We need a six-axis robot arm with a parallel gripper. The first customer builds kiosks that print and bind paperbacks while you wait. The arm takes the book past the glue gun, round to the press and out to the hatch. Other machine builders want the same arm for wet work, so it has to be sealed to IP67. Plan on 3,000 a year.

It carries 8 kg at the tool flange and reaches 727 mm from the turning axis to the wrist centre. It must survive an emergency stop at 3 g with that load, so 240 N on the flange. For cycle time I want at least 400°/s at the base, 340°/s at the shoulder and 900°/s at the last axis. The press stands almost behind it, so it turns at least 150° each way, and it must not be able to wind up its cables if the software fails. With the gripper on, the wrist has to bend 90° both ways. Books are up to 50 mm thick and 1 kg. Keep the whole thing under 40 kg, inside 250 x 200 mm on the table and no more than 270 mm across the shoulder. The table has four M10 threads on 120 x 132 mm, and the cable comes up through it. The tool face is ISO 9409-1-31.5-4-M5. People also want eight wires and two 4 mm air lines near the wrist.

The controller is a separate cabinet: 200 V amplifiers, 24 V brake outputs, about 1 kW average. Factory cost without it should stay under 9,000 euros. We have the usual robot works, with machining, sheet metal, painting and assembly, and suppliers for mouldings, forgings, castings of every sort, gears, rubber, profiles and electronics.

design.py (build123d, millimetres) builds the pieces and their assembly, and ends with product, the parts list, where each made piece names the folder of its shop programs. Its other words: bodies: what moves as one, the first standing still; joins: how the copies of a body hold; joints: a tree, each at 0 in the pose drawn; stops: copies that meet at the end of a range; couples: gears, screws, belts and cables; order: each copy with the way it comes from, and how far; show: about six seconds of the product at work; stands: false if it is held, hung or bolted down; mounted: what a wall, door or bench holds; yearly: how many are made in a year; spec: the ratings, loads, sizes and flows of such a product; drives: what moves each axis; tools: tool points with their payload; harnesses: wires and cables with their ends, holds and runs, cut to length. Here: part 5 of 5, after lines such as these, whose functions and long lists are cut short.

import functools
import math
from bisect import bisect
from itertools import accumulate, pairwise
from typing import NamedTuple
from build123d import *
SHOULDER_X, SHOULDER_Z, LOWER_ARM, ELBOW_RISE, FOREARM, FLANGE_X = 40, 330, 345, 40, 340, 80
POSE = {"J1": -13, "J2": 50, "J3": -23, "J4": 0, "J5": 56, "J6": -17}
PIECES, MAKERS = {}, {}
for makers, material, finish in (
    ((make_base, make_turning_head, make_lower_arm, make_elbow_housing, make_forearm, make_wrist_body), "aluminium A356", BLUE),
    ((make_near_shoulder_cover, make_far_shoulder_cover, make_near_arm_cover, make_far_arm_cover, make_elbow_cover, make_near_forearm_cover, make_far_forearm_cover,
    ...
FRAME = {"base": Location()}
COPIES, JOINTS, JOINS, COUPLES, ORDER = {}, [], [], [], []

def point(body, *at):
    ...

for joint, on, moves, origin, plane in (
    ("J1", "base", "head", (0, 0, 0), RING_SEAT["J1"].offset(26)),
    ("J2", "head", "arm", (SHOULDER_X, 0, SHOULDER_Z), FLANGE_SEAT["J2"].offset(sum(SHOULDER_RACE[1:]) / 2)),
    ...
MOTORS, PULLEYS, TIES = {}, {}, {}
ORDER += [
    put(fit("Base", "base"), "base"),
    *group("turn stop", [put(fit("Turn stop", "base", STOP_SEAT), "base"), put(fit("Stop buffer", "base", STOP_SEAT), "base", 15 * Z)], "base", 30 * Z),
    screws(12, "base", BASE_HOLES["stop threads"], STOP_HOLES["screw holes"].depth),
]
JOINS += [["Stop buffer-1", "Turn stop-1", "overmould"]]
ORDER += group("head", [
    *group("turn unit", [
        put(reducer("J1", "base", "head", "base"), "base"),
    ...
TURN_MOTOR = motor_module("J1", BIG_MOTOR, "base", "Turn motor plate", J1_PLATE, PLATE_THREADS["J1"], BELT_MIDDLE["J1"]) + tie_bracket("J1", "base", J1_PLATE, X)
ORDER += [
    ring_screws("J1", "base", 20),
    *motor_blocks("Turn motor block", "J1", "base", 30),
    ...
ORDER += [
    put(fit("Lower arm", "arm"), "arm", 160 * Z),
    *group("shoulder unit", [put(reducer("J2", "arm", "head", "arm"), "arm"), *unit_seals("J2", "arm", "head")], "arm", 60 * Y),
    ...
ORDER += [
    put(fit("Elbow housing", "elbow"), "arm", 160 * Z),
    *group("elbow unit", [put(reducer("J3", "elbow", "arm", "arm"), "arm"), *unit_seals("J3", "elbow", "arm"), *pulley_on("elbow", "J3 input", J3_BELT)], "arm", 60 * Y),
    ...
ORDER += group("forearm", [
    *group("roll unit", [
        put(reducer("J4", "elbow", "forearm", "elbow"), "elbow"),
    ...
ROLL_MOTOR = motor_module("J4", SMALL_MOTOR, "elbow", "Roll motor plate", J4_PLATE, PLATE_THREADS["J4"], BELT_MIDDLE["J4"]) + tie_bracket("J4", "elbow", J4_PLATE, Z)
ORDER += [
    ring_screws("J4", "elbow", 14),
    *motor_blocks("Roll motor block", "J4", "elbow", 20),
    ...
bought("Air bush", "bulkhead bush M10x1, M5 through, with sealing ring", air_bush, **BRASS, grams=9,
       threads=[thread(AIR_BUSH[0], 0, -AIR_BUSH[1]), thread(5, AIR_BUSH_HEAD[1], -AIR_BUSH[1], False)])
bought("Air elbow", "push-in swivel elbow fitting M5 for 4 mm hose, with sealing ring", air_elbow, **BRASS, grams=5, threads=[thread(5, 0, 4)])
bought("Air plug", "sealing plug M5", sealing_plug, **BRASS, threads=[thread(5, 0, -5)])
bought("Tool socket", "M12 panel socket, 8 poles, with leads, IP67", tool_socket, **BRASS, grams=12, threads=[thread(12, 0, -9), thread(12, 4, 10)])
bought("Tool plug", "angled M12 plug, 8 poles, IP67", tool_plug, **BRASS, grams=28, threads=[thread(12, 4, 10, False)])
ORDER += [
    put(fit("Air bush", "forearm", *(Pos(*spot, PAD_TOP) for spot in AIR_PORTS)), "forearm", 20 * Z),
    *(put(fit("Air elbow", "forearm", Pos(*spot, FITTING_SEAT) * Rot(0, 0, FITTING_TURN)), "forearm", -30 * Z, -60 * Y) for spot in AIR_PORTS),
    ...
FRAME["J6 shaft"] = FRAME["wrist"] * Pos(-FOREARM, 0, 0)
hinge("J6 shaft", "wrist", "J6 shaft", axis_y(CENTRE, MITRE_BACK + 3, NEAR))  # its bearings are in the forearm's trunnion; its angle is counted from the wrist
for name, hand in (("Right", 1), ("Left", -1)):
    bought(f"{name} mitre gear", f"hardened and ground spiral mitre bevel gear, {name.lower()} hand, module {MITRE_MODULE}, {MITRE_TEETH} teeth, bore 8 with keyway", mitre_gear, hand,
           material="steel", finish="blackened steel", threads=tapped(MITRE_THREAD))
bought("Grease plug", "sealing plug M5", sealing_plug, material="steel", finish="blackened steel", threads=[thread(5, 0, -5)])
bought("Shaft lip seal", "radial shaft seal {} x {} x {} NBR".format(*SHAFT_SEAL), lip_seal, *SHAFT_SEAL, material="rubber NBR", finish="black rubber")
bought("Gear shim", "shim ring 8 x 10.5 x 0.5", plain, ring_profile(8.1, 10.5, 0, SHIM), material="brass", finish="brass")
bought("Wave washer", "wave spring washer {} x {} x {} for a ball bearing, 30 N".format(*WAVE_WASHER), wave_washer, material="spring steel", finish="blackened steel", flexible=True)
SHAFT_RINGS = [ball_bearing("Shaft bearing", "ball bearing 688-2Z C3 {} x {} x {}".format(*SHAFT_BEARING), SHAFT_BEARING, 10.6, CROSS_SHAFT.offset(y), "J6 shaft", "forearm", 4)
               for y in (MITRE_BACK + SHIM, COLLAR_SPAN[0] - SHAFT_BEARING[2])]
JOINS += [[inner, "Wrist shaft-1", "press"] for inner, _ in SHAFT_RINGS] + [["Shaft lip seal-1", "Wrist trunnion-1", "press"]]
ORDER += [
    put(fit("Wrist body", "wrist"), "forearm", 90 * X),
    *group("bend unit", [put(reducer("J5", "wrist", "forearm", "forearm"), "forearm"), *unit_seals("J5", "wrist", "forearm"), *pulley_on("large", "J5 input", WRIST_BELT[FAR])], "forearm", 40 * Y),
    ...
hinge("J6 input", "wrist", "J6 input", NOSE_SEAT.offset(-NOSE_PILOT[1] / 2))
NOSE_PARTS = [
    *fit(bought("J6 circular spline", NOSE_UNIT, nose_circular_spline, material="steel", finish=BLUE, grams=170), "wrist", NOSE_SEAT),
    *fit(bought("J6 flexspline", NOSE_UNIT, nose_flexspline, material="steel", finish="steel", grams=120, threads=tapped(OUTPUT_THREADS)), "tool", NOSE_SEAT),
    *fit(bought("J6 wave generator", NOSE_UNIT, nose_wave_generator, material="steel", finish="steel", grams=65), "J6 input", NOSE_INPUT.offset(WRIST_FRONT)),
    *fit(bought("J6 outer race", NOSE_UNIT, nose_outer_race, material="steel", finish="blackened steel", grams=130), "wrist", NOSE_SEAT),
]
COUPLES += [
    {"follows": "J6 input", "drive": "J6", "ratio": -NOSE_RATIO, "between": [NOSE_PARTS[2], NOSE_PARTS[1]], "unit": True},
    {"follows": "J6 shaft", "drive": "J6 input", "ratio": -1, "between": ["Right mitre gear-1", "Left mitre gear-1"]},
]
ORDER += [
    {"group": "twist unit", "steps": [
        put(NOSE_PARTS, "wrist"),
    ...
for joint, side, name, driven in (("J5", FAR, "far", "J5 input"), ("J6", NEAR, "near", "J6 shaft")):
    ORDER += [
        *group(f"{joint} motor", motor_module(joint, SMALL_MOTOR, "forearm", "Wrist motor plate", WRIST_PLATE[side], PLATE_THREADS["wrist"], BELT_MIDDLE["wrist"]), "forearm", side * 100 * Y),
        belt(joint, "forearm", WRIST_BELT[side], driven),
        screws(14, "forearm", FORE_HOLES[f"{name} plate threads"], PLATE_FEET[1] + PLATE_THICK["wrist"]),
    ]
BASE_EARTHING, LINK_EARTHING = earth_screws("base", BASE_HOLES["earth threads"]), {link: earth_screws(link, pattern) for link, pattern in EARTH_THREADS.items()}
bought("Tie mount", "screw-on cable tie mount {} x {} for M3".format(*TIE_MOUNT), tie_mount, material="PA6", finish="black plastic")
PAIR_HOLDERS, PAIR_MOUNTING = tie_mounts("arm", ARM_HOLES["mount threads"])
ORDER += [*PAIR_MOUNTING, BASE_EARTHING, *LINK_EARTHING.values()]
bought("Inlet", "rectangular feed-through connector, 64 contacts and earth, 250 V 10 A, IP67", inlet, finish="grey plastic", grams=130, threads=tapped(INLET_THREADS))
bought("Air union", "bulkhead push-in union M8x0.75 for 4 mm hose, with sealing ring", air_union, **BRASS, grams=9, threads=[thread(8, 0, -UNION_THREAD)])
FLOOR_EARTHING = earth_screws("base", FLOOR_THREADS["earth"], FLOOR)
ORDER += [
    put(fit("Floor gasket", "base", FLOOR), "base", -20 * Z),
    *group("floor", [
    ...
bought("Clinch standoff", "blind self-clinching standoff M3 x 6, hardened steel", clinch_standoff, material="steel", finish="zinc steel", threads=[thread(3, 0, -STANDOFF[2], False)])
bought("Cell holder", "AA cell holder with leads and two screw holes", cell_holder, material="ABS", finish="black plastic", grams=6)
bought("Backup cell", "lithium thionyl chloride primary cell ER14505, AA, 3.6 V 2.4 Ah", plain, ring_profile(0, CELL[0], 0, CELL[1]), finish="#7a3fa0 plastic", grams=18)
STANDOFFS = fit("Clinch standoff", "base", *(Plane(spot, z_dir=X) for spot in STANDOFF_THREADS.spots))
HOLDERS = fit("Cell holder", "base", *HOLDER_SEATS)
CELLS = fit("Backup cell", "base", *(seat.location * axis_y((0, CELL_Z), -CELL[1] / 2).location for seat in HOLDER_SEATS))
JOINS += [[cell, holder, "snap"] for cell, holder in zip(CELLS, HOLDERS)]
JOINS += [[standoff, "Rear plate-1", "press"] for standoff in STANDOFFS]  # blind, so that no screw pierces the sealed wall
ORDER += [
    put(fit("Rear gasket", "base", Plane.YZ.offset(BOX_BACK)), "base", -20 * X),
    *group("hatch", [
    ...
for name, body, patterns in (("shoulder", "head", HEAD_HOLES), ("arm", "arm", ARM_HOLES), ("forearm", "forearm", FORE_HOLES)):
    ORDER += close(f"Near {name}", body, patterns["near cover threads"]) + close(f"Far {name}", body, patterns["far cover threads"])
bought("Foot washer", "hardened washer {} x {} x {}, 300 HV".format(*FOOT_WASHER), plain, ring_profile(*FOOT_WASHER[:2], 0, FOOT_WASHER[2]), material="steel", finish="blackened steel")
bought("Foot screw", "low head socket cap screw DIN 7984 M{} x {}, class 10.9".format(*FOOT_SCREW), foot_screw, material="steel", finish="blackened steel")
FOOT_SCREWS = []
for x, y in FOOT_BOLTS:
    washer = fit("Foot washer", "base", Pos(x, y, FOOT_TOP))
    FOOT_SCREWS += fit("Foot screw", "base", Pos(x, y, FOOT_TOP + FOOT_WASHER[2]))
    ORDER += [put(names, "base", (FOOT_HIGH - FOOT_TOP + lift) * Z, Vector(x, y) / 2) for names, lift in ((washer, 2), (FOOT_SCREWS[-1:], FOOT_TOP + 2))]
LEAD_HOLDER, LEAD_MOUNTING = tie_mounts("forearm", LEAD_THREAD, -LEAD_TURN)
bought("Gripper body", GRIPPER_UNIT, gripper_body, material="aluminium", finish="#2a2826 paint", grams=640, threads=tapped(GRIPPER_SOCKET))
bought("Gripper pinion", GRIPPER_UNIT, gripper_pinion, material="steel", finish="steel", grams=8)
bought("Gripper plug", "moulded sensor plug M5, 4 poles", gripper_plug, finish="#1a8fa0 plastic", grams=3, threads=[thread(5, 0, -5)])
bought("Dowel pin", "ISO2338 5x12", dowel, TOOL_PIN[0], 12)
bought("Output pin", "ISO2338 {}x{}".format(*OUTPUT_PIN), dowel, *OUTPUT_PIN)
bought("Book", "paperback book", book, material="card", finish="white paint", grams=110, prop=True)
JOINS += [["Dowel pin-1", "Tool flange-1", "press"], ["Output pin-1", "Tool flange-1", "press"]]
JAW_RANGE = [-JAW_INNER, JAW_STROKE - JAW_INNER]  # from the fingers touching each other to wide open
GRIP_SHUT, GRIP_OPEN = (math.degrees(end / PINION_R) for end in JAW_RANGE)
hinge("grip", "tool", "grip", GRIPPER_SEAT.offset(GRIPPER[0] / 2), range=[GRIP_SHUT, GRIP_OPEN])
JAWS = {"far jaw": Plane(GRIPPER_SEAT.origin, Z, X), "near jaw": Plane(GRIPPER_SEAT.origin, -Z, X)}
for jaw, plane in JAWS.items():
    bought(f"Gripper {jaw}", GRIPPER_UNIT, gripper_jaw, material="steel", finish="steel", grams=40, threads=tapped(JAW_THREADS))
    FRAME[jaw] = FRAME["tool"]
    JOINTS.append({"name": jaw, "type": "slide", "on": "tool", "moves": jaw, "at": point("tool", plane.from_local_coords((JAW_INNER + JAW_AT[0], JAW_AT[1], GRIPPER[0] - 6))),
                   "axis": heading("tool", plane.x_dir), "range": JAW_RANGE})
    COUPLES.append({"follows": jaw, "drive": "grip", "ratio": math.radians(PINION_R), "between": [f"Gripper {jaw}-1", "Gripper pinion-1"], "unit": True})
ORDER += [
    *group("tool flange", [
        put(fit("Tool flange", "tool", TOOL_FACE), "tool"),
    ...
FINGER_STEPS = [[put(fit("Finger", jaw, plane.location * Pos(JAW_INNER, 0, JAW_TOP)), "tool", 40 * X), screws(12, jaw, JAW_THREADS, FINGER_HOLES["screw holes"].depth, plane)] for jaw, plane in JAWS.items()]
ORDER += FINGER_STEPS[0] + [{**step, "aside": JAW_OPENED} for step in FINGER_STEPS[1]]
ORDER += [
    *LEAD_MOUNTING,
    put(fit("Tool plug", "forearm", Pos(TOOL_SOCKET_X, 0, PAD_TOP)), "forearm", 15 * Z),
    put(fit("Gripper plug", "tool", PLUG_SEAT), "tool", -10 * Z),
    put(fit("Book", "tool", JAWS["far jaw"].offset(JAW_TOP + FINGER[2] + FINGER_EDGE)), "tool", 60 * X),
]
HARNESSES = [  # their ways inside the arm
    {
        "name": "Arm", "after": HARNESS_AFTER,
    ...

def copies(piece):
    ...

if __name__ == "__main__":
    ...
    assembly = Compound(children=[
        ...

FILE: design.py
        *copies("End washer M5"),  # End washer M5
        *copies("Key 5x8"),  # Key 5x8
        *copies("Button screw M5x10"),  # Button screw M5x10
        *copies("Cap screw M5x20"),  # Cap screw M5x20
        *copies("J1 belt"),  # J1 belt
        *copies("Cap screw M5x16"),  # Cap screw M5x16
        *copies("J2 circular spline"),  # J2 circular spline
        *copies("J2 inner race"),  # J2 inner race
        *copies("J2 outer race"),  # J2 outer race
        *copies("J2 flexspline"),  # J2 flexspline
        *copies("J2 wave generator"),  # J2 wave generator
        *copies("O ring 89x1p5"),  # O ring 89x1p5
        *copies("O ring 83p5x1"),  # O ring 83p5x1
        *copies("Cap screw M5x55"),  # Cap screw M5x55
        *copies("Cap screw M5x14"),  # Cap screw M5x14
        *copies("J2 bearing inner ring"),  # J2 bearing inner ring
        *copies("J2 bearing outer ring"),  # J2 bearing outer ring
        *copies("J2 seal shim"),  # J2 seal shim
        *copies("J2 lip seal"),  # J2 lip seal
        *copies("Motor 500 W stator"),  # Motor 500 W stator
        *copies("Motor 500 W brake"),  # Motor 500 W brake
        *copies("Motor 500 W encoder"),  # Motor 500 W encoder
        *copies("Motor 500 W rotor"),  # Motor 500 W rotor
        *copies("O ring 94x1p5"),  # O ring 94x1p5
        *copies("Button screw M3x10"),  # Button screw M3x10
        *copies("J3 circular spline"),  # J3 circular spline
        *copies("J3 inner race"),  # J3 inner race
        *copies("J3 outer race"),  # J3 outer race
        *copies("J3 flexspline"),  # J3 flexspline
        *copies("J3 wave generator"),  # J3 wave generator
        *copies("O ring 75x1p5"),  # O ring 75x1p5
        *copies("O ring 68p5x1"),  # O ring 68p5x1
        *copies("Cap screw M3x20"),  # Cap screw M3x20
        *copies("Cap screw M3x14"),  # Cap screw M3x14
        *copies("J3 bearing inner ring"),  # J3 bearing inner ring
        *copies("J3 bearing outer ring"),  # J3 bearing outer ring
        *copies("J3 seal shim"),  # J3 seal shim
        *copies("J3 lip seal"),  # J3 lip seal
        *copies("O ring 70p5x1p5"),  # O ring 70p5x1p5
        *copies("Cap screw M4x10"),  # Cap screw M4x10
        *copies("J3 belt"),  # J3 belt
        *copies("J4 circular spline"),  # J4 circular spline
        *copies("J4 inner race"),  # J4 inner race
        *copies("J4 outer race"),  # J4 outer race
        *copies("J4 flexspline"),  # J4 flexspline
        *copies("J4 wave generator"),  # J4 wave generator
        *copies("O ring 66x1p5"),  # O ring 66x1p5
        *copies("O ring 58p5x1"),  # O ring 58p5x1
        *copies("Cap screw M3x10"),  # Cap screw M3x10
        *copies("Motor 150 W stator"),  # Motor 150 W stator
        *copies("Motor 150 W brake"),  # Motor 150 W brake
        *copies("Motor 150 W encoder"),  # Motor 150 W encoder
        *copies("Motor 150 W rotor"),  # Motor 150 W rotor
        *copies("End washer M3"),  # End washer M3
        *copies("Key 3x6"),  # Key 3x6
        *copies("Button screw M3x8"),  # Button screw M3x8
        *copies("J4 belt"),  # J4 belt
        *copies("Air bush"),  # Air bush
        *copies("Air elbow"),  # Air elbow
        *copies("Air plug"),  # Air plug
        *copies("Tool socket"),  # Tool socket
        *copies("Tool plug"),  # Tool plug
        *copies("Right mitre gear"),  # Right mitre gear
        *copies("Left mitre gear"),  # Left mitre gear
        *copies("Grease plug"),  # Grease plug
        *copies("Shaft lip seal"),  # Shaft lip seal
        *copies("Gear shim"),  # Gear shim
        *copies("Wave washer"),  # Wave washer
        *copies("Shaft bearing inner ring"),  # Shaft bearing inner ring
        *copies("Shaft bearing outer ring"),  # Shaft bearing outer ring
        *copies("J5 circular spline"),  # J5 circular spline
        *copies("J5 inner race"),  # J5 inner race
        *copies("J5 outer race"),  # J5 outer race
        *copies("J5 flexspline"),  # J5 flexspline
        *copies("J5 wave generator"),  # J5 wave generator
        *copies("O ring 56x1p5"),  # O ring 56x1p5
        *copies("O ring 50p5x1"),  # O ring 50p5x1
        *copies("Cap screw M3x16"),  # Cap screw M3x16
        *copies("J5 bearing inner ring"),  # J5 bearing inner ring
        *copies("J5 bearing outer ring"),  # J5 bearing outer ring
        *copies("J5 seal shim"),  # J5 seal shim
        *copies("J5 lip seal"),  # J5 lip seal
        *copies("O ring 50p5x1p5"),  # O ring 50p5x1p5
        *copies("Key 2x8"),  # Key 2x8
        *copies("Set screw M3x3"),  # Set screw M3x3
        *copies("J6 circular spline"),  # J6 circular spline
        *copies("J6 flexspline"),  # J6 flexspline
        *copies("J6 wave generator"),  # J6 wave generator
        *copies("J6 outer race"),  # J6 outer race
        *copies("O ring 34x1p5"),  # O ring 34x1p5
        *copies("Cap screw M3x25"),  # Cap screw M3x25
        *copies("J5 belt"),  # J5 belt
        *copies("J6 belt"),  # J6 belt
        *copies("Earth screw"),  # Earth screw
        *copies("Tie mount"),  # Tie mount
        *copies("Inlet"),  # Inlet
        *copies("Air union"),  # Air union
        *copies("Clinch standoff"),  # Clinch standoff
        *copies("Cell holder"),  # Cell holder
        *copies("Button screw M3x5"),  # Button screw M3x5
        *copies("Backup cell"),  # Backup cell
        *copies("Button screw M4x12"),  # Button screw M4x12
        *copies("Button screw M4x10"),  # Button screw M4x10
        *copies("Foot washer"),  # Foot washer
        *copies("Foot screw"),  # Foot screw
        *copies("Gripper body"),  # Gripper body
        *copies("Gripper pinion"),  # Gripper pinion

        *copies("Gripper plug"),  # Gripper plug
        *copies("Dowel pin"),  # Dowel pin
        *copies("Output pin"),  # Output pin
        *copies("Book"),  # Book
        *copies("Gripper far jaw"),  # Gripper far jaw
        *copies("Gripper near jaw"),  # Gripper near jaw
        *copies("Cap screw M5x10"),  # Cap screw M5x10
        *copies("Cap screw M4x30"),  # Cap screw M4x30
        *copies("Cap screw M5x12"),  # Cap screw M5x12
    ])


def move(seconds, **angles):
    return {"move": {joint: angle - POSE.get(joint, 0) for joint, angle in angles.items()}, "seconds": seconds}


# Rated and peak torque in N m, and speed in degrees a second. The motors give 0.48, 1.27 and 1.59 N m, and 3.5 times that at peak;
# the ratios from J1 on are 80, 101, 74.5, 66.7, 66.7 and 39.5, at 80% efficiency. No motor passes 6600 rpm, nor its back-EMF 180 V.
# Less 3% for a belt and 4% for the mitre gears, J4 and J5 get 25 N m and J6 gets 14, which leaves a reserve for the drag of their seals.
# Rated is what an axis holds; peak is the reducer's limit for repeated starts, to which the controller limits the acceleration.
# The reducers' limits for the mean torque over a cycle are 140, 281, 61, 34, 34 and 18; for an emergency stop 497, 841, 165, 91, 91 and 48.
# The J2 reducer is rated 178 N m for its full life; the axis is rated at the 128 that its motor gives without end.
RATINGS = {"J1": (80, 280, 455), "J2": (128, 433, 385), "J3": (61, 96, 520), "J4": (17, 44, 550), "J5": (17, 44, 550), "J6": (10, 23, 1000)}

product = {
    "name": "Six-axis industrial robot arm, 8 kg, 727 mm, with book gripper",
    "yearly": 3000,
    "pieces": PIECES,
    "bodies": {body: [name for name, copy in COPIES.items() if copy[1] == body] for body in FRAME},
    "joins": JOINS,
    "joints": JOINTS,
    "couples": COUPLES,
    "stops": [{"joint": jaw, "at": at, "between": [f"Gripper {jaw}-1", "Gripper body-1"]} for jaw in JAWS for at in JAW_RANGE],
    "drives": [
        *({"joint": joint, "by": MOTORS[joint][2][::3], "rated": rated, "peak": peak, "speed": speed, "brake": True, **({"with": "J5"} if joint == "J6" else {})}
          for joint, (rated, peak, speed) in RATINGS.items()),
        {"joint": "grip", "by": ["Gripper body-1", "Gripper pinion-1"], "rated": 0.35, "peak": 0.7, "speed": 900, "brake": True},
    ],
    "tools": [{"on": "Tool flange-1", "at": point("tool", FLANGE_X, 0, 0), "payload_kg": 8}],
    "harnesses": HARNESSES,
    "order": ORDER,
    "show": [
        move(1.0, J2=15, J3=-10, J5=80),
        move(1.2, J1=45, J2=0, J3=-15, J4=90, J5=15, J6=90),
        move(1.6, J1=-130, J2=20, J3=0, J4=0, J5=70, J6=0),
        move(0.8, J2=52, J3=-5, J5=43),
        move(0.7, J2=20, J3=-10, J5=70),
        move(1.3, **POSE),
        move(0.4, grip=GRIP_OPEN),
        move(0.4, grip=0),
    ],
    "stands": False,  # four M10 bolts hold it to the table, inside the kiosk's guard
    "mounted": ["Base-1", *FOOT_SCREWS],
    "spec": {
        "grams": 33000,  # 32 kg for the arm, and an estimated 1 kg for the gripper
        "volts": 200, "watts": 1000, "ip": 67, "mates": [["Tool flange-1", "PCD 31.5"]],
        "loads": [{"on": "Tool flange-1", "newtons": 240, "way": [0, 0, -1], "at": point("tool", FLANGE_X, 0, 0)}],  # the payload at 3 g, in an emergency stop
    },
}
